Hand-over note: parcel drone, after the visit to the courier

The customer is a regional courier that delivers to farms and clinics at the end of bad roads. They want a six-rotor cargo drone that takes one parcel out from a van and comes back. Plan for 60 a year.

**Load and flight**
- 10 kg payload, in their standard box, 320 x 300 x 210 mm.
- 0.24 h of hover with full load, on about 3.2 kW. Their chargers serve 12-cell lithium packs, 44.4 V.
- If one motor fails, it must still come down under control.
- It lands within 0.3 m of a mark.

**Handling**
- Ready to fly, it passes a shelter door 2.1 m wide.
- Packed, without parcel, it stands upright in a van bay 800 mm wide, deep and high.
- No more than 20 kg without the parcel.
- One driver makes it ready in five minutes without tools.
- The driver loads and unloads the box from one side, with the aircraft standing on the ground, also without tools.

**Surroundings**
- Short grass and gravel: 50 mm free under whatever holds the box.
- It survives a 3 g landing fully loaded.
- Light rain and dust, -10 to 40 °C.
- Both the person beside it and the remote pilot can stop all motors, even if the autopilot has failed.

**Money**
They will pay a price that leaves us about 9,000 euros for parts and assembly, battery included.

**Who builds it**
A small-series equipment maker with the usual workshop: welding, printing, lathes, routers, sheet metal, mills and assembly benches. Around it are suppliers for castings, forgings, extrusions, composites, plastic and rubber mouldings, pressings, springs, gears, circuit boards and coatings. Motors, radios and autopilots are bought in.

# The design

**What the brief asks in newtons**

I budget 15.2 kg for the aircraft and 10 kg for the parcel. My tally of pieces comes out heavier, at an estimated 17.4 kg, so I size on 27.4 kg.
- Hover: 27.4 x 9.81 / 6 = 45 N a rotor.
- Control needs about twice that: 89 N a rotor.
- A 3 g landing: 27.4 x 9.81 x 3 / 4 = 202 N a leg.

**1. Rotor circle: 1,300 mm, with 590 mm propellers**

In a hexagon, neighbouring motors stand 650 mm apart, so the tips clear by about 59 mm. The span is about 1,890 mm. Filling the 2.1 m door would allow a radius near 720 mm, but such an arm, hinged at 265 mm and hung down, reaches 720 - 265 + 44 = 499 mm below an axis that is only 470 mm high. Smaller propellers cost power: ideal hover power rises as the diameter falls, and the 3.2 kW has little to spare.

**2. Packing: the arms fold down**

From hinge to pod rim an arm is 429 mm long.
- Folded up, it stands at 470 + 429 = 899 mm, over the 800 mm bay.
- Folded sideways at right angles, it leaves the aircraft about 1,020 mm wide; folded further in, it runs into the next hinge, 265 mm away.
- Folded down, it ends 41 mm above the ground.

The packed aircraft is about 703 mm wide and 699 mm high. The blades fold in along the arms.

**3. A fold that one hand locks**

Peak thrust puts 89 x 0.385 = 34 N m on the hinge. A latch beside the pin would leave its play in the arm. I use a threaded sleeve that bridges the joint. Its nose enters a cone in the stop collar and draws the arm straight, and flat faces form the open stop. At the 43/38 mm neck the stress is 89 x 409 / 3,045 = 12 MPa. Eight turns of M36 x 1.5 free it, and three ball plungers stop it from creeping. The hinge has two short pins instead of one long one, so the harness runs between them.

Fork and socket are 7075-T6, sleeve and collar 6061-T6. Each fork is dowelled and screwed between two plates 50 mm apart.

**4. Phenolic laminate for tubes and plates**

Carbon is far stiffer, but the cost aim decides for phenolic laminate. It also insulates under the power board and lets radio through. The 30 x 1.5 mm arm tube sees 89 x 335 / 912 = 33 MPa at the socket's mouth. The price is flex: at a modulus of 7 GPa, 45 x 335³ / (3 x 7,000 x 13,700) = 5.9 mm in hover. With 0.85 kg at its end the arm swings at about 15 Hz, which the rotors pass while starting. The autopilot must filter it.

**5. Direct drive in a closed pod**

| Per rotor | Torque |
|---|---|
| Loaded hover, 3,400 rpm (estimate) | 1.3 N m |
| One motor out, four carrying: 1.3 x 67 / 45 | 1.94 N m |
| Motor, rated / peak | 1.9 / 3.0 N m |

A 150 rpm/V outrunner needs no reducer. Hover takes 1.3 x 356 rad/s x 6 = 2.8 kW at the shafts, which leaves 0.4 kW for losses and electronics. The speed controller sits on the pod's aluminium cover, which carries its heat into the downwash. An O-ring, slit grommets and silicone sealant close the pod.

**6. Moulded folding blades**

With 360 blades of each hand a year, plus spares, two moulds beat milling every twisted blade from both sides. The material is PA6-GF30. A blade of about 44 g, centred 130 mm out, pulls 0.044 x 0.130 x 508² = 1.5 kN at 4,850 rpm. An 8 mm steel pin takes it in double shear, between hub and hub plate.

**7. Energy and the stop line**

A 22 Ah pack holds 44.4 x 22 = 977 Wh; 80% of it at 3.2 kW lasts 0.24 h. The pack stands in wells through both plates, over the parcel, and lifts out under the hatch. At full power it gives 6 x 1,800 / 38 = 284 A for seconds, against the pack's 330 A and the main plug's 300 A peak.

There is no main fuse, because one fuse could drop the aircraft. Each arm has a 60 A fuse, and the anti-spark plug is the isolator. A separate enable line runs through the arming switch, a stop receiver's relay and the control receiver's relay to all six controllers, so each of the three cuts the drives whatever the autopilot commands.

The switch alone would not serve the person beside the aircraft: it sits 175 mm from the centre, and the blades sweep out to 650 + 295 = 945 mm. So the driver carries a coded stop button that works the stop receiver from up to 50 m. Before each flight he presses it once, sees the status light change, and resets it.

Fed through the autopilot, a receiver could fail with it. Both receivers therefore hang on a second output of the 5 V converter, which has its own current limit: 2 x 0.1 = 0.2 A, against 1 A. If this converter fails, both radio stops are lost; the autopilot sees its first input fall and must be set to land.

Two supply leads and a CAN cable run inside each arm. The CAN cable has a slack loop at the fork; the leads take what the fold needs from slack in the body. Landing within 0.3 m calls for an RTK satellite receiver. It stands with its compass on a mast, 200 mm above the arms' axes and away from the heavy leads.

**8. A cage that opens at the front**

Loading from below needs over 210 mm under the cage instead of 60, which makes the packed aircraft about 849 mm high. So the box slides in level on two runners, with 3 mm free at each side. Two front straps swing up on friction hinges and stay there. Their buckles take the floor's front bar, and a sprung hook snaps behind it. Side and rear straps hold the floor while the front is open. The cage is welded from laser-cut 5052 sheet and bent 6061 rod, so it needs no tooling.

**9. Legs and rubber feet**

Four 22 x 1 mm tubes splay to two skids. At 3 g, if the skids slide freely apart, the sideways lever alone bends the leg at its socket's mouth with 202 x 116 / 331 = 71 MPa. That is a thin margin for this laminate. Landing on one skid doubles it to 142 MPa, too much to ask of it, so the legs must become 6061-T6 tube or get a thicker wall. Ribbed EPDM buffers soften the blow. The tees' clamp lugs hang 4.2 mm above hard ground.

**How each family is made**
- Shells, tees, post heads and buckles: sintered PA12. Sixty sets a year do not pay for moulds, and undercuts cost nothing.
- Forks, pods, leg sockets and hubs: milled. Sockets, sleeves, mounts and covers: turned first.
- Plates: routed. Tubes: sawn, with holes drilled in jigs.
- Buffers: compression-moulded. Gaskets and grommets: laser-cut.
- Bought: motors, controllers, battery, radios, autopilot, hinges, connectors and fasteners.

**Order of assembly**
1. Forks, standoffs, tray, lower shell, leg sockets and cage posts on the bottom plate.
2. Arms, with the harness drawn through, plugs on. Wire each pod from its open top; the motor goes on last.
3. Power board, top plate, electronics, battery, then canopy.
4. Cage, legs, skids and buffers.
5. Drive test without propellers, then balanced propellers and the front straps.

For service, four screws open a pod, and the battery needs only the hatch, two straps and a plug.

**Check against the brief**
- Payload and box: the box fits; lifting 10 kg is to be tested.
- 0.24 h at 3.2 kW: not shown, to be tested. 0.8 x 977 / 3,200 = 0.244 h leaves 2%, and the assumed propeller efficiency is high: 2.8 kW at the shafts is near the ideal 2.2 kW. If hover takes more, the pack must grow.
- Motor failure: to be tested. Torque is just over the rated limit, and heading may be lost; how long the motors bear it, and how the autopilot shares the thrust, must be worked out.
- Landing within 0.3 m: to be tested.
- Door 2.1 m: met, about 1.89 m.
- Bay 800 mm: met while the blades stay folded, 703 mm wide, about 650 mm deep and 699 mm high. Nothing locks folded arms or blades, so it must travel upright. Even then the blades point up and can drop out of these sizes; a strap or clip on each arm isn't in the model yet and must be added.
- 20 kg: met by the 17.4 kg estimate, which is 2.2 kg over my own budget; to be weighed.
- Five minutes, no tools: no tools needed; the time is to be tested.
- Loading from one side on the ground: met with the arms spread; folded arms hang in the parcel's way.
- 50 mm free: met unloaded, at 60 mm; not shown with the parcel. The rubber and the legs' flex then take an estimated 6 mm, which leaves 54 mm, to be tested; if it is under 50, the legs must be longer. The tees' lugs are far lower and may touch gravel, so they must move to the skids' inner sides.
- 3 g landing: not shown. The legs must be strengthened and the welded rib under the cage's side straps worked out, as both have thin margins; then both are to be tested first.
- Rain, dust and temperature: to be tested.
- Independent stop, remote pilot: met on paper, to be tested. The receiver's supply does not come through the autopilot, and the two receivers take 0.2 A of its 1 A. The stop works while the radio link and the 5 V converter hold.
- Independent stop, person beside it: met on paper, to be tested. The arming switch lies inside the ring of propellers and cannot be reached safely while they turn, but the hand-held button reaches 50 m, and the blades end at 0.945 m. It too needs its radio link and the 5 V converter.
- 9,000 euros: not costed. Phenolic laminate, sintered nylon and the untooled cage serve it.
- Blade fatigue: about 40 MPa at the root in hover, before centrifugal relief; to be tested.

design.py (build123d, millimetres) builds the pieces and their assembly, and ends with product, the parts list, where each made piece names the folder of its shop programs. Its other words: bodies: what moves as one, the first standing still; joins: how the copies of a body hold; joints: a tree, each at 0 in the pose drawn; after: joints that move first; holds_by: the pair that keeps a setting, or hand, or load; stops: copies that meet at the end of a range; springs: their two ends; cables: drawn only; order: each copy with the way it comes from, and how far; show: about six seconds of the product at work; comes_out: pulls right out; in_place: wound, tied or threaded where it sits; carries: the load of its use; yearly: how many are made in a year; spec: the ratings, loads, sizes and flows of such a product; drives: what moves each axis; tools: tool points with their payload; balances: it walks, flies, swims or balances. Part 1 of 3:

FILE: design.py
"""Six-rotor parcel drone: 1,300 mm motor circle, 10 kg payload, arms that fold down like an umbrella."""

from functools import cache
from math import acos, asin, cos, degrees, radians, sin, sqrt, tan

from build123d import *


# ---- Layout
ARM_Z, MOTOR_R, HINGE_R, PROP_D = 470, 650, 265, 590
ARM_ANGLES = [60 * k for k in range(6)]
PROP_ANGLES = [-81, -27, 31, 96, -25, 32]
SIDES = (1, -1)
CORNERS = [(1, -1), (1, 1), (-1, 1), (-1, -1)]
LEAD_IN, CLAMP_PLAY, GLUE_PLAY = 0.5, 0.1, 0.2
CLEAR = {3: 3.4, 4: 4.5, 5: 5.5}
PITCH = {3: 0.5, 4: 0.7, 5: 0.8}
TAP_RUN_OUT = 2.5

# ---- Body; heights from the arms' axes. An octagon is given by its flats' distances: x, y, diagonal
DIAGONAL = 48
BODY, DECK, HATCH, BELLY = (182, 169, 168), (124, 117, 117), (100, 88, 99), (146, 134, 134)
SHOULDER_Z, DECK_Z, LAND_Z, HATCH_Z, CHINE_Z, BELLY_Z = 40, 80, 90, 120, -38, -68
WALL, SEAM, LIP_H, PRINT_PLAY = 1.6, 0.6, 4, 0.3
SPRING_PIN_D, SPRING_PIN_PRESS = 3, 0.08  # ISO 8750
DOWEL_L, DOWEL_DEPTH, DOWEL_SLIP = 8, 5, 3.1  # the spring pins that locate forks and leg sockets
PORT_WALL, PORT_GAP, PORT_SEAL_W, PORT_PROUD = 2, 2, 3, 5
RIM_W, BEAD_W, COAMING_H, GASKET_T, GASKET_SQUEEZE = 3, 1, 5, 4, 1.1
BROW_W, BROW_H = 9, 4
HATCH_PIN_Y, HATCH_PIN_Z, HATCH_OPEN, KNUCKLE_W, KNUCKLE_R, RIB_T = 94, 95, 100, 24, 4, 3
LATCH_Y, LATCH_Z, LATCH_W, LATCH_H, LATCH_TAIL, LATCH_GRIP, GUIDE_W = -104, 99, 36, 6, -12, 9, 25
LATCH_TRAVEL, LATCH_BITE, LATCH_RAMP, LATCH_PIN_YS, LATCH_PIN_DROP = 4, 3, 30, (-9, 6.5), 4.5
SPRING_D, SPRING_WIRE, SPRING_L, SPRING_FREE = 4, 0.4, 14, 19
TAB_Y, TAB_Z = 50, 12
SHELL_BOSS = (66, 70)
SWITCH_AT, SWITCH_W, SWITCH_H, LAMP_AT, LAMP_W, LAMP_H = 50, 14, 28, 22, 6, 34
STUB_X, STUB_W, STUB_L, STUB_H = -80, 17, 28, 32
WHIP_AT, WHIP_Z, WHIP_H = (110, 108), 55, 20
MAST_X, MAST_Z, MAST_D, MAST_L, FOOT_H, FOOT_SCREW_Y, LEVER_Z = -164, 62, 10, 135, 44, 15, 11
MAST_WALL, MAST_FLOOR, MAST_SEAT_D, MAST_NUT_X, CONE_POINT_D = 2, 3, 3.6, -7.5, 1
GNSS_D, GNSS_H, GNSS_NECK, GNSS_KEY = 66, 29, 24, 17

PLATE, PLATE_GAP, BOTTOM_T, TOP_T = (171, 164, 163), 50, 3, 2
FLOOR_Z, UNDER_Z, TOP_Z = -PLATE_GAP / 2, -PLATE_GAP / 2 - BOTTOM_T, PLATE_GAP / 2 + TOP_T
STANDOFFS = [(48, 154), (162, 30), (108, 110)]
WINDOW_AT, WINDOW_D, ACCESS_D = (116, 64), 44, 5
BATTERY_L, BATTERY_W, BATTERY_H, BATTERY_R, WELL_PLAY, PAD_T = 146, 114, 150, 10, 1, 2
HANDLE_L, HANDLE_H, OUTLET_BLOCK = 90, 14, (58, -20)
TRAY_DROP, TRAY_POST, BELT_Y, BELT_W, BELT_T, BELT_BAR = 30, (82, 46), 34, 20, 1, (76, 84)
TRAY_Z = UNDER_Z - TRAY_DROP
BATTERY_Z = TRAY_Z + PAD_T
MAIN_Y, MAIN_PITCH, MAIN_W, MAIN_T, MAIN_POST_L, MAIN_SOCKET_H, MAIN_PLUG_H, MAIN_LEAD_D = -70, 16, 34, 16, 50, 24, 19, 6.5
BOARD_W, BOARD_L, BOARD_T, BOARD_Y, BOARD_LIFT, BOARD_HOLE = 76, 96, 2, -110, 6, (33, 43)
BOARD_TOP = FLOOR_Z + BOARD_LIFT + BOARD_T
MAIN_Z = BOARD_TOP + MAIN_POST_L
OUTLET_XS, OUTLET_Y, OUTLET_H, PLUG_H, OUTLET_PITCH = (5, 15, 25), -126, 16, 8, 7.2  # XT60
FEED_X, FEED_Y, FEED_PITCH = 18, -150, 5
PILOT_Y, DAMPER_AT, DAMPER_H, DAMPER_NECK = 92, (46, 17), 8, 5
PILOT_Z = TOP_Z + DAMPER_H + TOP_T
CONVERTER_Y, RADIO_X, SPLITTER_Y, STOP_Y = -100, 106, 124, -35

# ---- Arm; x from the hinge pin
TUBE_D, TUBE_WALL, TUBE_START, TUBE_KEY_X = 30, 1.5, 18, 30
FORK_W, FORK_START, FORK_STEP, FORK_END, FORK_BORE, FORK_BORE_END, FORK_BORE_R = 38, -143, -107, -30, 35, -43, 10.2
FORK_SCREW_XS, FORK_SCREW_Y, FORK_TAP, COLLAR_TAP, FORK_WINDOW = (-138, -112), 14.5, 9.5, 6.5, 19
FORK_THROAT, FORK_THROAT_END, FORK_DOWEL_XS, FORK_PLUG_X = 30, -24, (-139.5, -110.5), -104
FORK_EDGE, FORK_EDGE_START = 3.5, -101
LOOP_XS, LOOP_DROP = (-70, -48), 32
# Play in the sleeve's bore before hard anodising, which takes 0.05 of it: on the socket, over the fork's ears, and of the collar on its seat
BARREL_D, BARREL_PLAY, EAR_PLAY, SEAT_PLAY, SEAT_L = 38, 0.15, 0.4, 0.1, 2.5
EAR_GAP, EAR_R, EAR_LEAD, CHEEK_GAP, TONGUE_W, TONGUE_END = 24, 14.8, 1, 12.5, 21.7, 15.2
PIN_D, PIN_PRESS, PIN_PLAY, PIN_HEAD_H, PIN_HEAD_PLAY, BUSH_D, BUSH_PRESS = 8, 0.03, 0.03, 1.5, 0.5, 10, 0.04  # the pivots of arms and blades
HINGE_PIN_PLAY = 0.08  # to the free bush, whose bore closes in the socket's hard-anodised seat
HINGE_HEAD_D, HINGE_HEAD_Y, HINGE_TIP_Y, FOLD, PLUG_WAY = 10, 16.5, 6.5, 90, 20
COLLAR_D, COLLAR_T, COLLAR_SCREW, SIDE_TAB_W, SIDE_TAB_T = 47, 6, (-36, 11), 10, 2
SLEEVE_L, SLEEVE_D, SLEEVE_NECK_D, SLEEVE_NECK_L = 74, 45, 43, 22
SLEEVE_START = FORK_END + COLLAR_T
SLEEVE_END = SLEEVE_START + SLEEVE_L
LOCK_THREAD, LOCK_PITCH, LOCK_THREAD_L, LOCK_TURNS, CONE_L, CONE_ANGLE = 36, 1.5, 12, 32, 2.5, 30
LOCK_ALLOWANCE = 0.12  # each half's pitch diameter is cut this much slack, and keeps 0.07 after hard anodising: 6H/6g
PLUNGER_X, PLUNGER_L, PLUNGERS = 24, (SLEEVE_D - BARREL_D + BARREL_PLAY) / 2, (0, 120, -120)
DETENT_D, DETENT_DEPTH, DETENTS = 1.1, 1, range(0, 360, 30)
LEAD_D, LEAD_AT, BUS_D, BUS_Z, GROMMET_T, GROMMET_SQUEEZE, GROMMET_SLIT = 3.5, (2.5, 3.6), 3, -3.5, 2, 0.4, 0.5

# ---- Drive; from where the arm's and the motor's axes cross
POD_D, POD_BORE, POD_H, RIM_D, RIM_T, POD_SCREW_R, SPIGOT_H = 82, 79, 44, 88, 4.5, 35, 5
POD_FACE, POD_NOSE, NOSE_D, BAND_W, SLIT, LUG_W, LUG_Z, PINCH_Z, KEY_SCREW_X = -42, -74, 40, 11, 1.5, 12, 31, 27, -53
LUG_FILLET = 6.2  # the cutter's radius
NOSE_BLEND, NOSE_SPOT_D, NOSE_SPOT_Z = 3, 8.5, -19.5
POD_ANGLES, RIB_R, RIB_FILLET = (45, 135, 225, 315), 3.5, 6.5
TUBE_L = MOTOR_R - HINGE_R + POD_FACE - TUBE_START - GROMMET_T + GROMMET_SQUEEZE
MOTOR_D, MOTOR_CAP_D, MOTOR_H, MOTOR_PATTERN = 66, 70, 37, 25
STATOR_D, STATOR_H, STATOR_Z, SLOTS, POLES, BEARING_ZS = 60, 18, 10, 24, 28, (3, 22)
MOTOR_Z = POD_H / 2 + RIM_T
HUB_Z = MOTOR_Z + MOTOR_H
ESC_D, ESC_H, ESC_SCREW_Y, ESC_PORT_X, COVER_T, COVER_H = 56, 14, 20, -22, 2, 6
PHASE_D, PHASE_PITCH, PHASE_LOOP, PHASE_WAY, PHASE_PLUG_D = 3, 3.2, 20.5, 16, 14  # MT60
NAV_X = -20
PIVOT_R, LOBE_R, LOBE_H, HUB_W, HUB_H, HUB_PLATE_T, EAR_T, HUB_SCREW_Y, EAR_SCREW_Y, SHAFT_D = 25, 11, 7, 26, 17, 3, 3, 8, 22, 8
ROOT_R, ROOT_HEEL, ROOT_WEB, ROOT_T, ROOT_L, ROOT_DRAFT, BLADE_SWING = 11, 10.5, 5.5, 8, 14, 1, 90
PIVOT_HEAD_D, PIVOT_TAP, PIVOT_SHORT, THRUST_D, HUB_HOLLOW_D = 11, 10, 0.3, 18, 6
THRUST_T = (HUB_H - LOBE_H - ROOT_T) / 2
# Blade sections: distance from the pivot, leading edge, trailing edge, pitch angle, thickness, edge land, camber
BLADE = [(10, 10.5, -10.5, 0, 5.2, 4.9, 0), (19, 10.5, -11, 4, 5.6, 4, 0), (31, 12.5, -20, 14, 5.5, 2.2, 0.5), (46, 15, -33, 20, 5.2, 1.1, 1.3), (64, 16, -39, 20, 4.9, 1, 1.9),
         (90, 16, -37, 17, 4.5, 1, 2), (125, 15, -32, 14, 4, 1, 1.9), (165, 13.5, -27, 11.5, 3.4, 1, 1.7), (205, 12, -22, 9.5, 2.8, 1, 1.4), (235, 11, -18, 8.5, 2.4, 1, 1.2),
         (253, 9, -16, 8, 2.1, 1, 0.9), (264, 4, -14.5, 7.5, 1.7, 1, 0.5), (PROP_D / 2 - PIVOT_R, -5, -13, 7, 1.3, 1, 0)]

# ---- Landing gear
SKID_X, SKID_D, SKID_L, TEE_Y, BUFFER_D, BUFFER_L, BUFFER_FLOOR, BUFFER_EDGE = 285, 20, 548, 178, 54, 58, 6, 3.5
SKID_Z = BUFFER_D / 2
GEAR_WALL, BUFFER_PRESS, BUFFER_RIBS, BUFFER_RIB_T, TEE_SLIT = 1, 0.8, 12, 4, 2.5
LEG_D, LEG_LEAN, LEG_SPREAD, LEG_START, TEE_BOLT_AT, TEE_D, TEE_L, TEE_H = 22, 23, 40, 14, 28, 29, 48, 62
LEG_AXIS_L = (ARM_Z + UNDER_Z - SKID_Z) / cos(radians(LEG_LEAN))
TEE_RAKE = degrees(asin(sin(radians(LEG_LEAN)) * sin(radians(LEG_SPREAD))))
SOCKET_D, SOCKET_L, SOCKET_FLOOR, SOLE_W, SOLE_HEEL, SOLE_DROP, SOLE_SCREWS = 27, 62, 22, 30, 27, 18, ((-22, 6), 9)
SOCKET_PINCH, SOCKET_SLIT_END, SLIT_SAW_D, SOLE_TAP, SOLE_POCKET = (-19.5, -56), (-33, -44), 50, 9, 15
LEG_L = round(LEG_AXIS_L - LEG_START - SOCKET_FLOOR - 0.05, 1)
LEG_COLLAR_AT, LEG_COLLAR_L = 285, 50

# ---- Cage; heights from the parcel's underside
PARCEL_Z, PARCEL_L, PARCEL_W, PARCEL_H = 86, 320, 300, 210
CARRIER_Z, CARRIER_W, CARRIER_T = 228, 216, 2
UPPER_D, UPPER_X, UPPER_Y, UPPER_BEND, UPPER_END = 9, 158, 148, 18, 18
CARRIER_L = 2 * (UPPER_Y - sqrt(CARRIER_T * (UPPER_D - CARRIER_T)))
LOWER_D, LOWER_BEND, SLAT_Y, SLAT_T = 7, 14, 74, 2
LOWER_Z = -SLAT_T - LOWER_D / 2
STRAP_W, STRAP_T, STRAP_BEND, STRAP_X, STRAP_Y, STRAP_LAP = 25, 2, 3, 163, 153, 22
BAR_SEAT = LOWER_D / 2 + PRINT_PLAY
LOWER_X, LOWER_Y = STRAP_X + STRAP_T / 2, STRAP_Y + STRAP_T / 2
WEB_T, NOTCH_PLAY, RIB_H, RIB_HALVING = 2.5, 0.3, 13, 7
RUNNER_X, RUNNER_H, RUNNER_RAMP, BEARER_H, FLOOR_HALVING = 66, 20, 12, 26, 11
POST_X, POST_Y, POST_D, POST_NECK_D, POST_FOOT_D, HEAD_Z, HEAD_H, RAIL_D, RAIL_Z, RAIL_START = 86, 94, 17, 12, 22, 32, 42, 8, 22, 9
POST_L = ARM_Z + UNDER_Z - PARCEL_Z - CARRIER_Z
DOUBLER_W, DOUBLER_L, DOUBLER_SCREW = 110, 150, (47, 66)
GATE_Y, GATE_AXIS, GATE_OPEN, LEAF_L, LEAF_T, LEAF_SCREW, LEAF_GAP = 128, 3.8, 90, 18, 2, (7, 12), 4.5
GATE_Z = CARRIER_Z + GATE_AXIS
# Buckles; y and z from the middle of the lower frame's front bar
CATCH_W, CATCH_H, CATCH_T, CATCH_FRONT, CATCH_FOOT, RIVET_Z, GATE_END = 30, 44, 7, -12.5, -10.5, 37, 6
HOOK_W, HOOK_PIN, HOOK_OPEN, TAB_TOP, TAB_T = 20, (-8.5, 1.5), 28, 16, 3
JAW_L, JAW_FLARE, HOOK_LIP, HOOK_REACH, HOOK_RAMP = 11, 20, 1, 16, 35
HOOK_SPRING_D, HOOK_SPRING_WIRE, HOOK_SPRING_L, HOOK_SPRING_FREE, HOOK_SPRING_Z = 6, 0.6, 10, 13.5, 10
HOOK_SPRING_Y = -STRAP_T / 2 - HOOK_SPRING_L
# Bent strips: each run is a straight length, then a bend's angle (+ to the left) and inside radius
GATE_RUNS = [(CARRIER_Z + LEAF_T - STRAP_BEND - LOWER_Z - GATE_END, -90, STRAP_BEND), (STRAP_Y - STRAP_BEND - GATE_Y - LEAF_GAP, 0, 0)]
SIDE_RUNS = [(CARRIER_Z + SLAT_T - STRAP_BEND, 90, STRAP_BEND), (STRAP_X - STRAP_BEND - CARRIER_W / 2 + STRAP_LAP, 0, 0)]
REAR_RUNS = [SIDE_RUNS[0], (STRAP_Y - STRAP_BEND - UPPER_Y + STRAP_LAP, 0, 0)]
SLAT_RUNS = [(8, 180, LOWER_D / 2), (2 * LOWER_X, 180, LOWER_D / 2), (8, 0, 0)]

CUT = Mode.SUBTRACT


# ---- Features
def rod(d, a, b, mode=Mode.ADD):
    """A round boss or hole from a to b."""
    way = Vector(b) - Vector(a)
    with BuildSketch(Plane(origin=a, z_dir=way)) as s:
        Circle(d / 2)
    extrude(s.sketch, way.length, dir=way.normalized(), mode=mode)


def rods(d, spots, z0, z1, mode=Mode.ADD, on=Plane.XY):
    """A pattern of round bosses or holes."""
    with BuildSketch(on.offset(z0)) as s:
        with Locations(*spots):
            Circle(d / 2)
    extrude(s.sketch, z1 - z0, dir=on.z_dir, mode=mode)


def pad(xs, ys, zs, r=0, mode=Mode.ADD, on=Plane.XY):
    """A rectangular boss or pocket; a single number is a width about the middle."""
    (x0, x1), (y0, y1), (z0, z1) = (sorted(v) if isinstance(v, tuple) else (-v / 2, v / 2) for v in (xs, ys, zs))
    with BuildSketch(on.offset(z0)) as s:
        with Locations(((x0 + x1) / 2, (y0 + y1) / 2)):
            RectangleRounded(x1 - x0, y1 - y0, r) if r else Rectangle(x1 - x0, y1 - y0)
    extrude(s.sketch, z1 - z0, dir=on.z_dir, mode=mode)


def outline(points, on=Plane.XY):
    """A polygon; a third number rounds that corner."""
    with BuildSketch(on) as s:
        with BuildLine():
            Polyline(*[point[:2] for point in points], close=True)
        make_face()
        for x, y, r in [point for point in points if len(point) == 3]:
            fillet(s.vertices().sort_by_distance((x, y, 0))[0], r)
    return s.sketch


def turned(profile, axis=Axis.Z, mode=Mode.ADD):
    """A revolve of (diameter, place along the axis) points."""
    points = [(d / 2, at, *r) if axis == Axis.Z else (at, d / 2, *r) for d, at, *r in profile]
    revolve(outline(points, Plane.XZ), axis, mode=mode)


def lead_in(d, at, way, size=LEAD_IN):
    """A 45 degree chamfer at the mouth of a bore."""
    with Locations(Plane(origin=at, z_dir=way)):
        Cone(d / 2 + size, d / 2, size, align=(Align.CENTER, Align.CENTER, Align.MIN), mode=CUT)


def tapped(d, spots, z, depth, on=Plane.XY):
    """Blind tapped holes from height z; a negative depth goes down."""
    rods(d, spots, z, z + depth, CUT, on)
    rods(d - PITCH[d], spots, z, z + depth + (TAP_RUN_OUT if depth > 0 else -TAP_RUN_OUT), CUT, on)


def both_ends(half):
    """A profile that is the same to the left of x = 0."""
    return [*half, *[(-x, *rest) for x, *rest in half[::-1]]]


def four(x, y):
    return [(sx * x, sy * y) for sx, sy in CORNERS]


def polar(r, angle, across=0):
    a = radians(angle)
    return r * cos(a) - across * sin(a), r * sin(a) + across * cos(a)


def octagon(flats, z, inset=0):
    x, y, d = (v - inset for v in flats)
    c, s = cos(radians(DIAGONAL)), sin(radians(DIAGONAL))
    a, b = (d - x * c) / s, (d - y * s) / c
    return outline([(x, -a), (x, a), (b, y), (-b, y), (-x, a), (-x, -a), (-b, -y), (b, -y)], Plane.XY.offset(z))


def facets(rows, mode=Mode.ADD):
    """A faceted body through octagons: (flats, height, inset)."""
    loft([octagon(*row) for row in rows], ruled=True, mode=mode)


def strip(on, start, heading, runs, t):
    """The section of a bent strip whose middle line leaves start along heading."""
    at, way = Vector(start), Vector(heading)
    left = lambda v: Vector(-v.Y, v.X)
    with BuildSketch(on) as s:
        with BuildLine():
            Line(at + left(way) * t / 2, at - left(way) * t / 2)
            for length, angle, r in runs:
                for side in SIDES:
                    Line(at + left(way) * side * t / 2, at + way * length + left(way) * side * t / 2)
                at += way * length
                if angle:
                    centre = at + left(way) * (r + t / 2) * (1 if angle > 0 else -1)
                    for side in SIDES:
                        ThreePointArc(*(centre + (at + left(way) * side * t / 2 - centre).rotate(Axis.Z, angle * f) for f in (0, 0.5, 1)))
                    at, way = centre + (at - centre).rotate(Axis.Z, angle), way.rotate(Axis.Z, angle)
            Line(at + left(way) * t / 2, at - left(way) * t / 2)
        make_face()
    return s.sketch


def tube(d, wall, length, holes=()):
    with BuildPart() as p:
        turned([(d - 2 * wall, 0), (d, 0), (d, length), (d - 2 * wall, length)])
        for hole in holes:
            rod(*hole, CUT)
    return p.part


# ---- Places that several pieces share
def leg_way(sx, sy):
    x, y = polar(sin(radians(LEG_LEAN)), LEG_SPREAD)
    return Vector(-sx * x, -sy * y, cos(radians(LEG_LEAN)))


def leg_plane(sx, sy, along):
    """On a leg's axis, z up the leg, x toward the skid's middle."""
    way, mid = leg_way(sx, sy), Vector(0, -sy, 0)
    return Plane(Vector(sx * SKID_X, sy * TEE_Y, SKID_Z) + way * along, mid - way * mid.dot(way), way)


def sole_plane(sx, sy):
    """Where a leg's axis meets the bottom plate, z up, x outward."""
    x, y = polar(1, LEG_SPREAD)
    return Plane(leg_plane(sx, sy, LEG_AXIS_L).origin, (sx * x, sy * y, 0), (0, 0, 1))


SOLE_SPOTS = [(x, s * SOLE_SCREWS[1]) for x in SOLE_SCREWS[0] for s in SIDES]
LEG_SCREWS = [tuple(sole_plane(*c).from_local_coords(spot))[:2] for c in CORNERS for spot in SOLE_SPOTS]
SOLE_DOWELS = [(x, 0) for x in SOLE_SCREWS[0]]
LEG_DOWELS = [tuple(sole_plane(*c).from_local_coords(spot))[:2] for c in CORNERS for spot in SOLE_DOWELS]
FORK_DOWEL_SPOTS = [(x, 0) for x in FORK_DOWEL_XS]
FORK_DOWELS = [polar(HINGE_R + x, a) for a in ARM_ANGLES for x in FORK_DOWEL_XS]
FORK_SPOTS = [(x, s * FORK_SCREW_Y) for x in FORK_SCREW_XS for s in SIDES]
FORK_SCREWS = [polar(HINGE_R + x, a, y) for a in ARM_ANGLES for x, y in FORK_SPOTS]
COLLAR_SPOTS = [(COLLAR_SCREW[0], s * COLLAR_SCREW[1]) for s in SIDES]
STANDOFF_SPOTS = [spot for pair in STANDOFFS for spot in four(*pair)]
BOARD_SPOTS = [(x, BOARD_Y + y) for x, y in four(*BOARD_HOLE)]
DAMPER_SPOTS = [(x, PILOT_Y + y) for x, y in four(*DAMPER_AT)]
MAIN_SPOTS = [(x, y) for x, y in BOARD_SPOTS if y > BOARD_Y]
MAST_SPOTS = [(MAST_X, s * FOOT_SCREW_Y) for s in SIDES]
OUTLETS = [(s * x, OUTLET_Y) for s in SIDES for x in OUTLET_XS]
POD_SPOTS = [polar(POD_SCREW_R, a) for a in POD_ANGLES]
MOTOR_SPOTS = four(MOTOR_PATTERN / 2, MOTOR_PATTERN / 2)
ESC_SPOTS = [(0, s * ESC_SCREW_Y) for s in SIDES]
PHASE_EXIT = (2, -PHASE_LOOP)
PHASE_SPOTS = [(PHASE_EXIT[0], PHASE_EXIT[1] - k * PHASE_PITCH) for k in (-1, 0, 1)]
PIVOTS = [(s * PIVOT_R, 0) for s in SIDES]
HUB_SPOTS = [(0, s * HUB_SCREW_Y) for s in SIDES]
HUB_HOLLOWS = [(s * ((SHAFT_D + HUB_HOLLOW_D) / 2 + 1.5), 0) for s in SIDES]
EAR_SPOTS = [(0, s * EAR_SCREW_Y) for s in SIDES]
LEAF_SPOTS = [(s * LEAF_SCREW[0], LEAF_SCREW[1]) for s in SIDES]
FLAP_SPOTS = [(x, -y) for x, y in LEAF_SPOTS]
HINGE_SPOTS = [(s * POST_X + x, y - GATE_Y) for s in SIDES for x, y in LEAF_SPOTS]
PANEL = Plane(polar(BODY[2], -DIAGONAL), polar(1, 90 - DIAGONAL), polar(1, -DIAGONAL))
SOLE = Plane.XY.rotated((0, LEG_LEAN, 0))
PORT_ENDS = [BODY[0] + PORT_PROUD if a % 180 == 0 else BODY[2] + 8 + PORT_PROUD for a in ARM_ANGLES]


# ---- Shells
def fork_section(on, offset=0):
    """The fork's chamfered square, grown by an offset."""
    with BuildSketch(on) as s:
        Rectangle(FORK_W + 2 * offset, FORK_W + 2 * offset)
        chamfer(s.vertices(), FORK_EDGE + offset * (2 - sqrt(2)))
    return s.sketch


def port_planes():
    return [Plane(polar(end, a), polar(1, a + 90), polar(1, a)) for a, end in zip(ARM_ANGLES, PORT_ENDS)]


def port_collars(keep):
    """Half of a collar round each arm's root."""
    for on in port_planes():
        extrude(fork_section(on, PORT_GAP + PORT_WALL), -20)
    split(bisect_by=Plane.XY, keep=keep)


def shell_openings():
    for on in port_planes():
        extrude(fork_section(on, PORT_GAP), -30, mode=CUT)
    for at, w, h in ((SWITCH_AT, SWITCH_W, SWITCH_H), (LAMP_AT, LAMP_W, LAMP_H)):
        pad((at - w / 2, at + w / 2), h, (-WALL, 1), mode=CUT, on=PANEL)
        pad((at - w / 2 - 3, at + w / 2 + 3), h + 6, (-8, -WALL), mode=CUT, on=PANEL)


def make_canopy():
    with BuildPart() as p:
        facets([(BODY, 0, SEAM), (BODY, SEAM), (BODY, SHOULDER_Z), (DECK, DECK_Z), (HATCH, LAND_Z, -2)])
        port_collars(Keep.TOP)
        facets([(HATCH, LAND_Z, RIM_W + 1), (HATCH, LAND_Z + COAMING_H, RIM_W + 1.5)])
        facets([(BODY, 0, WALL), (BODY, SHOULDER_Z - 1, WALL), (DECK, DECK_Z - WALL, 0.5), (HATCH, LAND_Z - WALL, -1.5)], CUT)
        facets([(HATCH, LAND_Z - 5, RIM_W + 3), (HATCH, HATCH_Z, RIM_W + 3)], CUT)
        shell_openings()
        rods(CLEAR[3], [(s * TAB_Y, TAB_Z) for s in SIDES], -BODY[0], BODY[0], CUT, Plane.YZ)
        # Hinge lugs, and between them the pad that stops the open hatch
        pad(KNUCKLE_W + 16, (HATCH_PIN_Y - KNUCKLE_R, HATCH_PIN_Y + 10), (DECK_Z + 4, HATCH_PIN_Z - KNUCKLE_R - 0.5))
        for s in SIDES:
            xs = (s * (KNUCKLE_W / 2 + PRINT_PLAY), s * (KNUCKLE_W / 2 + 8))
            pad(xs, (HATCH_PIN_Y - KNUCKLE_R, HATCH_PIN_Y + KNUCKLE_R), (LAND_Z, HATCH_PIN_Z))
            rods(2 * KNUCKLE_R, [(HATCH_PIN_Y, HATCH_PIN_Z)], *xs, on=Plane.YZ)
        rods(SPRING_PIN_D, [(HATCH_PIN_Y, HATCH_PIN_Z)], -KNUCKLE_W, KNUCKLE_W, CUT, Plane.YZ)
        rib = [(HATCH[1] - 5, LAND_Z - 1), (HATCH[1] + 2, LAND_Z - 1), (DECK[1], DECK_Z - 1), (BODY[1] - 1, SHOULDER_Z), (BODY[1] - 1, SHOULDER_Z - 4), (DECK[1] - 3, DECK_Z - 10), (HATCH[1] - 5, LAND_Z - 14)]
        for s in SIDES:
            extrude(outline(rib, Plane.YZ.offset(s * (KNUCKLE_W / 2 + 4))), RIB_T / 2, both=True)
        # Guide of the latch, with its spring pocket
        pad(GUIDE_W, (LATCH_Y + LATCH_PIN_YS[0] - 3.5, LATCH_Y + LATCH_PIN_YS[1] + 3.5), (DECK_Z - 0.5, LATCH_Z - 0.3), 1)
        rod(SPRING_D + 0.4, (0, LATCH_Y - SPRING_L / 2, LATCH_Z), (0, LATCH_Y + SPRING_L / 2 + 1, LATCH_Z), CUT)
        rods(SPRING_PIN_D, [(LATCH_Y + y, LATCH_Z - LATCH_PIN_DROP) for y in LATCH_PIN_YS], -GUIDE_W, GUIDE_W, CUT, Plane.YZ)
        # Seats of the mast and of the receiver's whip
        pad((MAST_X - 13, MAST_X + 13), 42, (SHOULDER_Z + 2, MAST_Z), 4)
        rods(6, [(MAST_X, 0)], SHOULDER_Z, MAST_Z, CUT)
        rods(4, MAST_SPOTS, MAST_Z - 7, MAST_Z, CUT)
        rods(9, [WHIP_AT], WHIP_Z - 10, WHIP_Z)
        rods(4.2, [WHIP_AT], WHIP_Z - 12, WHIP_Z, CUT)
    return p.part


def make_lower_shell():
    with BuildPart() as p:
        facets([(BELLY, BELLY_Z), (BODY, CHINE_Z), (BODY, -SEAM), (BODY, 0, SEAM)])
        port_collars(Keep.BOTTOM)
        facets([(BODY, 0, WALL + PRINT_PLAY), (BODY, LIP_H, WALL + 2 * PRINT_PLAY)])
        facets([(BELLY, BELLY_Z + WALL, 0.7), (BODY, CHINE_Z + 1, WALL), (BODY, -5, WALL), (BODY, -2, 2 * WALL), (BODY, LIP_H, 2 * WALL)], CUT)
        shell_openings()
        for sx, sy in CORNERS:
            inside = BODY[0] - WALL - 0.1
            pad((sx * inside, sx * (inside - 6)), (sy * TAB_Y - 6, sy * TAB_Y + 6), (-4, TAB_Z + 6))
            rod(4, (sx * inside, sy * TAB_Y, TAB_Z), (sx * (inside - 6), sy * TAB_Y, TAB_Z), CUT)
            seat = Plane(Pos(0, 0, -ARM_Z) * sole_plane(sx, sy).location * Rot(0, -LEG_LEAN, 0))
            extrude(sole_outline(seat.offset(-4), 0.5), -SOCKET_L, mode=CUT)
        rods(10, four(*SHELL_BOSS), BELLY_Z + 1, UNDER_Z)
        rods(4, four(*SHELL_BOSS), UNDER_Z - 7, UNDER_Z, CUT)
        rods(POST_D + 3, four(POST_X, POST_Y), BELLY_Z, CHINE_Z, CUT)
    return p.part


def brow(inset):
    """The plane of the facet along the hatch's front edge."""
    return Plane((0, -HATCH[1], HATCH_Z - BROW_H), (1, 0, 0), (0, -BROW_H, BROW_W)).offset(-inset)


def make_hatch():
    rim, y = LAND_Z + GASKET_T + 0.5, -HATCH[1]
    with BuildPart() as p:
        facets([(HATCH, rim), (HATCH, HATCH_Z - 1.5), (HATCH, HATCH_Z, 1.5)])
        split(bisect_by=brow(0), keep=Keep.BOTTOM)
        with BuildPart(mode=CUT):
            facets([(HATCH, rim, RIM_W), (HATCH, rim + 2, RIM_W), (HATCH, rim + 5, WALL), (HATCH, HATCH_Z - WALL, WALL)])
            split(bisect_by=brow(WALL), keep=Keep.BOTTOM)
        # A narrow bead seals with 7 N at the latch
        bead = LAND_Z + GASKET_T - GASKET_SQUEEZE
        extrude(octagon(HATCH, bead, (RIM_W - BEAD_W) / 2) - octagon(HATCH, bead, (RIM_W + BEAD_W) / 2), rim - bead, dir=(0, 0, 1))
        # Knuckle, whose back lands on the canopy when the hatch is open
        heel = [polar(along, HATCH_OPEN, -KNUCKLE_R - 0.5) for along in (0, 9)]
        web = [(HATCH_PIN_Y + u, HATCH_PIN_Z + v) for u, v in heel] + [(HATCH[1] - 1, HATCH_PIN_Z + 12), (HATCH[1] - 1, rim), (HATCH_PIN_Y, rim)]
        extrude(outline(web, Plane.YZ), KNUCKLE_W / 2, both=True)
        rods(2 * KNUCKLE_R, [(HATCH_PIN_Y, HATCH_PIN_Z)], -KNUCKLE_W / 2, KNUCKLE_W / 2, on=Plane.YZ)
        rods(CLEAR[3], [(HATCH_PIN_Y, HATCH_PIN_Z)], -KNUCKLE_W, KNUCKLE_W, CUT, Plane.YZ)
        rib = [(HATCH[1] - 1, HATCH_PIN_Z + 4), (HATCH[1] - 1, HATCH_Z - 1), (y / 2, HATCH_Z - 1), (y / 2, HATCH_Z - 4)]
        for s in SIDES:
            extrude(outline(rib, Plane.YZ.offset(s * (KNUCKLE_W - RIB_T) / 2)), RIB_T / 2, both=True)
        # Lip under the latch
        tip = y - 1 - LATCH_BITE
        extrude(outline([(y + 1, LATCH_Z), (tip, LATCH_Z), (tip, LATCH_Z - 1), (y, rim), (y + 1, rim)], Plane.YZ), GUIDE_W / 2 - 1, both=True)
        rods(6.4, [(STUB_X, 0)], HATCH_Z - WALL, HATCH_Z, CUT)
    return p.part


def make_hatch_gasket():
    with BuildPart() as p:
        extrude(octagon(HATCH, 0, -1), GASKET_T)
        extrude(octagon(HATCH, 0, RIM_W + 0.5), GASKET_T, mode=CUT)
    return p.part


def make_port_seal():
    with BuildPart() as p:  # closed-cell foam, squeezed by a third between fork and collar
        extrude(fork_section(Plane.XY, PORT_SEAL_W), GASKET_T)
        extrude(fork_section(Plane.XY), GASKET_T, mode=CUT)
    return p.part


def make_hatch_latch():
    """It slides on two pins, and is drawn back by two knuckles that lie level with them."""
    nose, cheek = -HATCH[1] - 1 - LATCH_Y, GUIDE_W / 2 + PRINT_PLAY
    with BuildPart() as p:
        ramp = nose - (LATCH_H - 0.8) * tan(radians(LATCH_RAMP))
        extrude(outline([(LATCH_TAIL, 0), (nose, 0), (nose, 0.8), (ramp, LATCH_H), (LATCH_TAIL, LATCH_H, 2)], Plane.YZ), LATCH_W / 2, both=True)
        for s in SIDES:
            pad((s * cheek, s * LATCH_W / 2), (LATCH_TAIL, nose - 1), (-LATCH_PIN_DROP - 4, 0))
            rods(LATCH_GRIP, [(LATCH_TAIL - 2, 0.5 - LATCH_PIN_DROP)], s * cheek, s * (LATCH_W / 2 + 3), on=Plane.YZ)
        with BuildSketch(Plane.YZ):
            with Locations(*[(y + LATCH_TRAVEL / 2, -LATCH_PIN_DROP) for y in LATCH_PIN_YS]):
                SlotOverall(LATCH_TRAVEL + 3.1, CLEAR[3])
        extrude(amount=LATCH_W, both=True, mode=CUT)
        rod(SPRING_D + 0.4, (0, -SPRING_L / 2 - 1, 0), (0, SPRING_L / 2, 0), CUT)
    return p.part


def make_latch_spring():
    return tube(SPRING_D, SPRING_WIRE, SPRING_L)  # the coil's envelope


def make_mast_foot():
    with BuildPart() as p:
        pad(26, 42, (0, 5), 4)
        turned([(0, 0), (22, 0), (22, 16), (17, FOOT_H, 1), (0, FOOT_H)])
        rod(13, (0, 0, LEVER_Z), (-15, 0, LEVER_Z))
        rods(MAST_D + PRINT_PLAY, [(0, 0)], MAST_FLOOR, FOOT_H, CUT)
        lead_in(MAST_D + PRINT_PLAY, (0, 0, FOOT_H), (0, 0, -1))
        rods(MAST_D - 2 * MAST_WALL, [(0, 0)], 0, MAST_FLOOR, CUT)
        rod(CLEAR[4], (0, 0, LEVER_Z), (-15, 0, LEVER_Z), CUT)
        # The M4 nut slides up a slot from below and pushes against the boss's end wall
        pocket = [(3.6, 0), (3.6, LEVER_Z + 2.1), (0, LEVER_Z + 4.2), (-3.6, LEVER_Z + 2.1), (-3.6, 0)]
        extrude(outline(pocket, Plane.YZ.offset(MAST_NUT_X - 3.2)), 3.2 + PRINT_PLAY, dir=(1, 0, 0), mode=CUT)
        rods(CLEAR[3], [(0, s * FOOT_SCREW_Y) for s in SIDES], 0, 5, CUT)
    return p.part


MAST_SEAT_Z, MAST_KEY_Z = LEVER_Z - MAST_FLOOR, MAST_L - GNSS_KEY


def make_mast():
    """The clamp screw's cone in the lower hole and the head's set screw in the upper one give the compass its heading."""
    with BuildPart() as p:
        add(tube(MAST_D, MAST_WALL, MAST_L))
        rod(2, (0, 0, MAST_SEAT_Z), (-MAST_D, 0, MAST_SEAT_Z), CUT)
        lead_in(2, (-MAST_D / 2, 0, MAST_SEAT_Z), (1, 0, 0), (MAST_SEAT_D - 2) / 2)
        rod(3.05, (0, 0, MAST_KEY_Z), (-MAST_D, 0, MAST_KEY_Z), CUT)
    return p.part


# ---- Centre frame
def centre_plate(t):
    extrude(octagon(PLATE, 0), t)
    pad(BATTERY_L + 2 * WELL_PLAY, BATTERY_W + 2 * WELL_PLAY, (0, t), BATTERY_R + WELL_PLAY, CUT)  # the two wells guide the battery and take its side loads
    rods(CLEAR[4], FORK_SCREWS, 0, t, CUT)
    rods(DOWEL_SLIP, FORK_DOWELS, 0, t, CUT)
    rods(CLEAR[3], STANDOFF_SPOTS, 0, t, CUT)


def make_bottom_plate():
    with BuildPart() as p:
        centre_plate(BOTTOM_T)
        rods(CLEAR[3], BOARD_SPOTS + four(*SHELL_BOSS), 0, BOTTOM_T, CUT)
        rods(CLEAR[4], LEG_SCREWS + four(*TRAY_POST), 0, BOTTOM_T, CUT)
        rods(DOWEL_SLIP, LEG_DOWELS, 0, BOTTOM_T, CUT)
        rods(CLEAR[5], four(POST_X, POST_Y), 0, BOTTOM_T, CUT)
        pad(52, (BOARD_Y - 34, BOARD_Y + 34), (0, BOTTOM_T), 10, CUT)
        pad(64, (SPLITTER_Y - 50, SPLITTER_Y - 16), (0, BOTTOM_T), 10, CUT)
    return p.part


def make_top_plate():
    with BuildPart() as p:
        centre_plate(TOP_T)
        rods(WINDOW_D, four(*WINDOW_AT), 0, TOP_T, CUT)
        pad(BOARD_W + 4, (-BODY[1] - 6, OUTLET_Y + 9), (0, TOP_T), 6, CUT)  # the power board comes out here
        # A driver reaches the screws of legs, cage and lower shell through these
        covered = [(x, y) for x, y in LEG_SCREWS if (Vector(abs(x), abs(y)) - Vector(WINDOW_AT)).length > WINDOW_D / 2]
        rods(ACCESS_D, covered + four(POST_X, POST_Y) + four(*SHELL_BOSS), 0, TOP_T, CUT)
        pad(66, (SPLITTER_Y - 4, SPLITTER_Y + 31), (0, TOP_T), 6, CUT)
        pad(BOARD_W + 4, (MAIN_Y - MAIN_T / 2 - 2, 0), (0, TOP_T), 3, CUT)  # passes over the main socket
        for sx, sy in CORNERS:  # eyes of the battery's straps
            for xs in ((BELT_BAR[0] - 6, BELT_BAR[0]), (BELT_BAR[1], BELT_BAR[1] + 4)):
                pad((sx * xs[0], sx * xs[1]), (sy * BELT_Y - BELT_W / 2 - 2, sy * BELT_Y + BELT_W / 2 + 2), (0, TOP_T), 1.8, CUT)
        rods(DAMPER_NECK, DAMPER_SPOTS, 0, TOP_T, CUT)
    return p.part


def make_battery_tray():
    with BuildPart() as p:
        pad(2 * TRAY_POST[0] + 16, BATTERY_W, (0, BOTTOM_T), 10)
        pad(BATTERY_L - 40, BATTERY_W - 50, (0, BOTTOM_T), 8, CUT)
        rods(CLEAR[4], four(*TRAY_POST), 0, BOTTOM_T, CUT)
    return p.part


def make_battery_pad():
    with BuildPart() as p:
        pad(BATTERY_L - 6, BATTERY_W - 6, (0, PAD_T), 8)
        pad(BATTERY_L - 36, BATTERY_W - 36, (0, PAD_T), 8, CUT)
    return p.part


def make_floating_plate():
    with BuildPart() as p:
        pad(2 * DAMPER_AT[0] + 14, 2 * DAMPER_AT[1] + 14, (0, TOP_T), 7)
        rods(DAMPER_NECK, four(*DAMPER_AT), 0, TOP_T, CUT)
    return p.part


def make_power_board():
    with BuildPart() as p:
        pad(BOARD_W, BOARD_L, (0, BOARD_T))
        rods(3.2, four(*BOARD_HOLE), 0, BOARD_T, CUT)
        rods(4.4, [(s * MAIN_PITCH / 2, MAIN_Y - BOARD_Y) for s in SIDES], 0, BOARD_T, CUT)
        rods(4.5, [(x, y - BOARD_Y + s * OUTLET_PITCH / 2) for x, y in OUTLETS for s in SIDES], 0, BOARD_T, CUT)
    return p.part


# ---- Arm
FORK_WINDOW_XS = (FORK_DOWEL_XS[0] + 4, FORK_DOWEL_XS[1] - 4)


def make_hinge_fork():
    floor, half, seat = -BARREL_D / 2, FORK_W / 2, FORK_END + SEAT_L
    with BuildPart() as p:
        turned([(0, FORK_END), (BARREL_D - SEAT_PLAY, FORK_END), (BARREL_D - SEAT_PLAY, seat), (BARREL_D - EAR_PLAY, seat), (BARREL_D - EAR_PLAY, EAR_R), (0, EAR_R)], Axis.X)
        with BuildSketch(Plane.XZ):
            Circle(EAR_R)
            with Locations((FORK_END / 2, 0)):
                Rectangle(-FORK_END, PLATE_GAP)
        extrude(amount=FORK_W, both=True, mode=Mode.INTERSECT)
        slot = both_ends([(EAR_GAP / 2, floor), (EAR_GAP / 2, EAR_R - EAR_LEAD), (EAR_GAP / 2 + EAR_LEAD, EAR_R)])
        extrude(outline([(x, y) for y, x in slot]), PLATE_GAP, both=True, mode=CUT)
        pad((FORK_STEP, FORK_END), FORK_W, FORK_W)
        # The chamfers of the root block run out in the cutter's cone, inside the shell
        for sy, sz in CORNERS:
            y, z, r = sy * (half + LEAD_IN), sz * (half - FORK_EDGE - LEAD_IN), FORK_EDGE + LEAD_IN
            extrude(outline([(y, z), (y, sz * half), (y - sy * r, sz * half)], Plane.YZ.offset(FORK_EDGE_START)), FORK_END - FORK_EDGE_START, dir=(1, 0, 0), mode=CUT)
            lead_in(0, (FORK_EDGE_START, y, sz * half), (0, 0, -sz), r)
        pad((FORK_START, FORK_STEP), FORK_W, PLATE_GAP)
        # Cable way and lightening windows
        pad(FORK_BORE, FORK_BORE, (FORK_START, FORK_BORE_END), FORK_BORE_R, CUT, Plane.YZ)
        rod(FORK_THROAT, (FORK_BORE_END, 0, 0), (FORK_THROAT_END, 0, 0), CUT)
        rod(EAR_GAP - 1, (FORK_THROAT_END, 0, 0), (floor, 0, 0), CUT)
        pad(FORK_WINDOW_XS, FORK_WINDOW, PLATE_GAP, 4.5, CUT)
        pad((FORK_START + 6, FORK_STEP - 6), FORK_WINDOW, PLATE_GAP, 4.5, CUT, Plane.XZ)
        pad((LOOP_XS[0] - 5, LOOP_XS[1] + 3), 8, (-FORK_W, 0), 3.5, CUT)
        for s in SIDES:
            pad((FORK_SCREW_XS[0] + 5, FORK_SCREW_XS[1] - 5), FORK_W, (s * half, s * PLATE_GAP), mode=CUT)
            tapped(4, FORK_SPOTS, s * PLATE_GAP / 2, -s * FORK_TAP)
            rods(SPRING_PIN_D, FORK_DOWEL_SPOTS, s * PLATE_GAP / 2, s * (PLATE_GAP / 2 - DOWEL_DEPTH), CUT)
            rod(HINGE_HEAD_D + PIN_HEAD_PLAY, (0, s * HINGE_HEAD_Y, 0), (0, s * FORK_W, 0), CUT)
            rod(3, (COLLAR_SCREW[0], 0, 0), (COLLAR_SCREW[0], s * FORK_W, 0), CUT)
        rods(3, COLLAR_SPOTS, half - COLLAR_TAP, half, CUT)
        rods(3 - PITCH[3], COLLAR_SPOTS, 0, half, CUT)
        rod(PIN_D, (0, -FORK_W, 0), (0, FORK_W, 0), CUT)
    return p.part


def pin_profile(head_d, seat, tip, play=PIN_PLAY):
    """A headed pivot pin from its tip: a running part, and a press seat up to the head's shoulder at 0."""
    run, press = PIN_D - play, PIN_D + PIN_PRESS
    return [(run - 2 * LEAD_IN, tip), (run, tip - LEAD_IN), (run, seat), (press, seat - 0.3), (press, 0), (head_d, 0), (head_d, -PIN_HEAD_H)]


HINGE_PIN = pin_profile(HINGE_HEAD_D, HINGE_HEAD_Y - EAR_GAP / 2, HINGE_HEAD_Y - HINGE_TIP_Y, HINGE_PIN_PLAY)


def make_hinge_pin():
    with BuildPart() as p:  # tapped M5 for a puller
        turned([*HINGE_PIN, (5, -PIN_HEAD_H), (5, HINGE_PIN[0][1])])
    return p.part


CONE_TAPER = 2 * tan(radians(CONE_ANGLE))


def make_stop_collar():
    """Its cone seat centres the sleeve's nose, which draws the arm straight and carries its moment."""
    half, tail = FORK_W / 2, COLLAR_SCREW[0] - 5
    with BuildPart() as p:
        with BuildSketch(Plane.YZ.offset(FORK_END)) as s:
            Circle(COLLAR_D / 2)
            with Locations((0, half)):
                Rectangle(30, 6)
            fillet([v for v in s.vertices() if 15 < v.Y and abs(Vector(v).length - COLLAR_D / 2) < 0.01], 3.5)
        extrude(amount=COLLAR_T)
        pad((tail, FORK_END), 30, (half, half + 3))
        for side in SIDES:
            pad((tail, FORK_END), (side * half, side * (half + SIDE_TAB_T)), SIDE_TAB_W)
        throat = SLEEVE_START - (SLEEVE_NECK_D - BARREL_D) / CONE_TAPER
        turned([(0, FORK_END), (BARREL_D, FORK_END), (BARREL_D, throat), (SLEEVE_NECK_D, SLEEVE_START), (0, SLEEVE_START)], Axis.X, CUT)
        rods(CLEAR[3], COLLAR_SPOTS, 0, COLLAR_D, CUT)
        rods(CLEAR[3], [(COLLAR_SCREW[0], 0)], -COLLAR_D, COLLAR_D, CUT, Plane.XZ)
    return p.part


SOCKET_OUTSIDE = [(LOCK_THREAD - 2.4, SLEEVE_END), (LOCK_THREAD, SLEEVE_END - 1.2), (LOCK_THREAD, SLEEVE_END - LOCK_THREAD_L - 3),
                  (BARREL_D - BARREL_PLAY - 1, SLEEVE_END - LOCK_THREAD_L - 3), (BARREL_D - BARREL_PLAY, SLEEVE_END - LOCK_THREAD_L - 3.5), (BARREL_D - BARREL_PLAY, -BARREL_D / 2)]
SOCKET_INSIDE = [(TUBE_D + GLUE_PLAY + 2 * LEAD_IN, SLEEVE_END), (TUBE_D + GLUE_PLAY, SLEEVE_END - LEAD_IN), (TUBE_D + GLUE_PLAY, TUBE_START), (CHEEK_GAP - 1, TUBE_START)]
RELIEF_D = 33.8


def make_tube_socket():
    nose = -BARREL_D / 2
    with BuildPart() as p:
        turned([*SOCKET_OUTSIDE, (CHEEK_GAP - 1, nose), *SOCKET_INSIDE[::-1]], Axis.X)
        relief = SLEEVE_END - LOCK_THREAD_L
        turned([(RELIEF_D, relief), (BARREL_D, relief), (BARREL_D, relief - 3), (RELIEF_D, relief - 3)], Axis.X, CUT)
        for s in SIDES:
            pad((nose, TONGUE_END), (s * TONGUE_W / 2, s * BARREL_D), PLATE_GAP, mode=CUT)
        pad((nose, TONGUE_END - 3), CHEEK_GAP, PLATE_GAP, mode=CUT)
        # The flat upper half of the nose is the stop of the spread arm; the lower half is rounded to swing
        with BuildSketch(Plane.XZ):
            Polygon((nose, 5), (nose - 2, 5), (nose - 2, nose - 2), (0, nose - 2), (0, 0), (nose + 0.5, 0), align=None)
            Circle(-nose - 0.5, mode=CUT)
        extrude(amount=BARREL_D, both=True, mode=CUT)
        rod(BUSH_D, (0, -BARREL_D, 0), (0, BARREL_D, 0), CUT)
        for s in SIDES:
            lead_in(BUSH_D, (0, s * TONGUE_W / 2, 0), (0, -s, 0))
        rod(4, (TUBE_KEY_X, -BARREL_D, 0), (TUBE_KEY_X, BARREL_D, 0), CUT)  # two set screws key the glued tube and end short of its bore
        rod(PLUG_WAY, (TONGUE_END - 3, 0, 0), (TUBE_START, 0, 0), CUT)  # passes an XT60 plug
        for angle in DETENTS:
            rods(DETENT_D, [(PLUNGER_X, 0)], BARREL_D / 2 - DETENT_DEPTH, BARREL_D, CUT, Plane.XY.rotated((angle, 0, 0)))
    return p.part


SLEEVE_BAND = SLEEVE_START + SLEEVE_NECK_L
SLEEVE_NOSE = SLEEVE_START - CONE_L
SLEEVE_OUTSIDE = [(SLEEVE_NECK_D - CONE_L * CONE_TAPER, SLEEVE_NOSE), (SLEEVE_NECK_D, SLEEVE_START), (SLEEVE_NECK_D, SLEEVE_BAND), (COLLAR_D - 1, SLEEVE_BAND), (COLLAR_D, SLEEVE_BAND + 0.5),
                  (COLLAR_D, SLEEVE_BAND + 7), (SLEEVE_D, SLEEVE_BAND + 8), (SLEEVE_D, SLEEVE_END - 1.5), (SLEEVE_D - 3, SLEEVE_END)]
SLEEVE_INSIDE = [(BARREL_D + 2 * LEAD_IN, SLEEVE_NOSE), (BARREL_D, SLEEVE_NOSE + LEAD_IN), (BARREL_D, SLEEVE_END - LOCK_THREAD_L), (LOCK_THREAD, SLEEVE_END - LOCK_THREAD_L + 1), (LOCK_THREAD, SLEEVE_END)]

def make_lock_sleeve():
    with BuildPart() as p:
        turned(SLEEVE_OUTSIDE + SLEEVE_INSIDE[::-1], Axis.X)
        for angle in PLUNGERS:
            rods(3, [(PLUNGER_X, 0)], 0, COLLAR_D, CUT, Plane.XY.rotated((angle, 0, 0)))
    return p.part


BAND_X = POD_NOSE + BAND_W / 2
# Holes through one wall of the tube, for the screws that key it: size, place along it, the way they face
ARM_HOLES = [*[(4.1, TUBE_KEY_X - TUBE_START, (0, s)) for s in SIDES], *[(4.2, MOTOR_R - HINGE_R + x - TUBE_START, (way, 0)) for x, way in ((KEY_SCREW_X, -1), (BAND_X, 1))]]


def make_arm_tube():
    return tube(TUBE_D, TUBE_WALL, TUBE_L, [(d, (0, 0, at), (x * TUBE_D, y * TUBE_D, at)) for d, at, (x, y) in ARM_HOLES])


def harness_holes(t):
    """Each lead is pressed into its hole sideways, through a slit from the rim, so the plugs stay on."""
    for d, x, y in [*[(LEAD_D, -LEAD_AT[1], s * LEAD_AT[0]) for s in SIDES], (BUS_D, -BUS_Z, 0)]:
        rods(d, [(x, y)], 0, t, CUT)
        pad((x, 10 * x), (y - GROMMET_SLIT / 2, y + GROMMET_SLIT / 2), (0, t), mode=CUT)


def make_cable_grommet():
    with BuildPart() as p:
        rods(TUBE_D - GLUE_PLAY, [(0, 0)], 0, GROMMET_T)
        harness_holes(GROMMET_T)
    return p.part


def make_fork_plug():
    with BuildPart() as p:  # closed-cell foam that shuts the fork's hollow inboard of the slack loop's slot
        pad(FORK_BORE + 2, FORK_BORE + 2, (0, GASKET_T), FORK_BORE_R + 1)
        harness_holes(GASKET_T)
    return p.part


# ---- Drive
def clamp_outline(on, d, lug):
    """A round boss with the lug of its pinch screw along x."""
    with BuildSketch(on) as s:
        Circle(d / 2)
        with Locations((lug / 2, 0)):
            RectangleRounded(lug, LUG_W, 1.5)
        fillet([v for v in s.vertices() if v.X > 0 and abs(Vector(v).length - d / 2) < 0.01], LUG_FILLET)
    return s.sketch


def ribbed_room(d, z=0):
    """A round recess that leaves a rib at each of the pod's four screws."""
    wall, centres = d / 2, d / 2 - RIB_FILLET
    half = degrees(acos((POD_SCREW_R**2 + centres**2 - (RIB_R + RIB_FILLET) ** 2) / (2 * POD_SCREW_R * centres)))
    with BuildSketch(Plane.XY.offset(z)) as sketch:
        with BuildLine():
            for a in POD_ANGLES:
                rib, flanks = Vector(polar(POD_SCREW_R, a)), []
                for s in SIDES:
                    flanks.append(rib + (Vector(polar(centres, a + s * half)) - rib).normalized() * RIB_R)
                    RadiusArc(flanks[-1], polar(wall, a + s * half), -s * RIB_FILLET)
                ThreePointArc(flanks[0], polar(POD_SCREW_R - RIB_R, a), flanks[1])
                CenterArc((0, 0), wall, a + half, 90 - 2 * half)
        make_face()
    return sketch.sketch


def make_pod():
    top, cheek = POD_H / 2, NOSE_D / 2 + NOSE_BLEND + 0.2
    with BuildPart() as p:
        extrude(clamp_outline(Plane((POD_NOSE, 0, 0), (0, 0, 1), (1, 0, 0)), NOSE_D, LUG_Z), POD_FACE - POD_NOSE)
        with BuildSketch():
            Circle(POD_D / 2)
            Polygon((0, 0), polar(POD_D / 2, 125), (POD_FACE, cheek), (POD_FACE, -cheek), polar(POD_D / 2, -125), align=None)
        extrude(amount=POD_H, both=True)
        fillet(p.faces().filter_by(Axis.X).sort_by(Axis.X)[1].inner_wires()[0].edges(), NOSE_BLEND)
        for side in SIDES:
            pad((POD_NOSE + BAND_W, POD_D), 2 * POD_D, (side * top, side * POD_D), mode=CUT)
        extrude(ribbed_room(POD_BORE), top, both=True, mode=CUT)  # room for the speed controller
        rods(CLEAR[3], POD_SPOTS, -top, top, CUT)
        for side in SIDES:
            rods(POD_BORE, [(0, 0)], side * (top - SPIGOT_H - 0.5), side * top, CUT)
            lead_in(POD_BORE, (0, 0, side * top), (0, 0, -side))
        # Clamp for 30 mm tube: a cross slit frees the band that the pinch screw draws shut
        rod(TUBE_D + CLAMP_PLAY, (POD_NOSE, 0, 0), (POD_FACE, 0, 0), CUT)
        lead_in(TUBE_D + CLAMP_PLAY, (POD_NOSE, 0, 0), (1, 0, 0))
        rod(24, (POD_FACE, 0, 0), (-30, 0, 0), CUT)
        pad((POD_NOSE + BAND_W, POD_NOSE + BAND_W + SLIT), POD_D, (0, LUG_Z), mode=CUT)
        pad((POD_NOSE, POD_NOSE + BAND_W), SLIT, (0, LUG_Z), mode=CUT)
        rod(CLEAR[3], (BAND_X, -LUG_W, PINCH_Z), (BAND_X, LUG_W, PINCH_Z), CUT)
        rods(4, [(KEY_SCREW_X, 0)], 0, LUG_Z, CUT)
        rods(4, [(BAND_X, 0)], -top, 0, CUT)
        rods(NOSE_SPOT_D, [(BAND_X, 0)], -top, NOSE_SPOT_Z, CUT)
    return p.part


SPIGOT_D = POD_BORE - 0.1
MOUNT_OUTSIDE = [(SPIGOT_D - 1, -2), (SPIGOT_D, -1.5), (SPIGOT_D, 0), (RIM_D - 1, 0), (RIM_D, 0.5), (RIM_D, RIM_T, 2.5), (RIM_D - 6, RIM_T)]
RECESS_D, MOUNT_T = 74, 2.5


def make_motor_mount():
    with BuildPart() as p:
        turned([*MOUNT_OUTSIDE, (0, RIM_T), (0, -2)])
        extrude(ribbed_room(RECESS_D, RIM_T - MOUNT_T), -RIM_T, mode=CUT)
        rods(CLEAR[4], MOTOR_SPOTS, 0, RIM_T, CUT)  # motor base: four M4 on 25 x 25
        rods(PHASE_WAY, [PHASE_EXIT], 0, RIM_T, CUT)  # passes the phase plug
        rods(3, POD_SPOTS, -2, RIM_T, CUT)
    return p.part


def make_phase_grommet():
    """Slipped over the three leads by its slit, it keeps them off the mount's edge and shuts the plug's way."""
    with BuildPart() as p:
        with BuildSketch():
            Circle((PHASE_WAY + GROMMET_SQUEEZE) / 2)
            SlotCenterToCenter(2 * PHASE_PITCH, PHASE_D, rotation=90, mode=CUT)
        extrude(amount=GROMMET_T)
        pad((0, PHASE_WAY), GROMMET_SLIT, (0, GROMMET_T), mode=CUT)
    return p.part


SEAL_GROOVE_D, SEAL_ZS, DISH_D = 76.6, (1.3, 3.3), 83  # groove for O-ring 76 x 1.5
COVER_BEAD = 3.5
COVER_INNER = [(SPIGOT_D - 1, SPIGOT_H), (SPIGOT_D, SPIGOT_H - 0.5), (SPIGOT_D, 0), (RIM_D, 0, 1.5)]
COVER_OUTER = [(DISH_D + 1, -COVER_H), (DISH_D + 2, 0.5 - COVER_H), (DISH_D + 2, -COVER_BEAD - 0.5), (RIM_D, 1 - COVER_BEAD, 1)]


def make_pod_cover():
    with BuildPart() as p:
        turned([*COVER_INNER, *COVER_OUTER[::-1], (DISH_D, -COVER_H), (DISH_D, -COVER_T), (0, -COVER_T), (0, SPIGOT_H)])
        extrude(ribbed_room(RECESS_D), SPIGOT_H, mode=CUT)
        turned([(SEAL_GROOVE_D, SEAL_ZS[0]), (POD_D, SEAL_ZS[0]), (POD_D, SEAL_ZS[1]), (SEAL_GROOVE_D, SEAL_ZS[1])], mode=CUT)
        rods(CLEAR[3], POD_SPOTS + ESC_SPOTS + [(NAV_X, 0)], -COVER_T, SPIGOT_H, CUT)
    return p.part


def hub_outline():
    with BuildSketch() as s:
        with Locations(*PIVOTS):
            Circle(LOBE_R)
        Rectangle(2 * PIVOT_R, 2 * LOBE_R - 3)
        RectangleRounded(HUB_W, HUB_W, 8)
        fillet([v for v in s.vertices() if abs(abs(v.Y) - LOBE_R + 1.5) < 0.01], 3.5)
    return s.sketch


PIVOT_SEAT = PIN_HEAD_H + 0.1
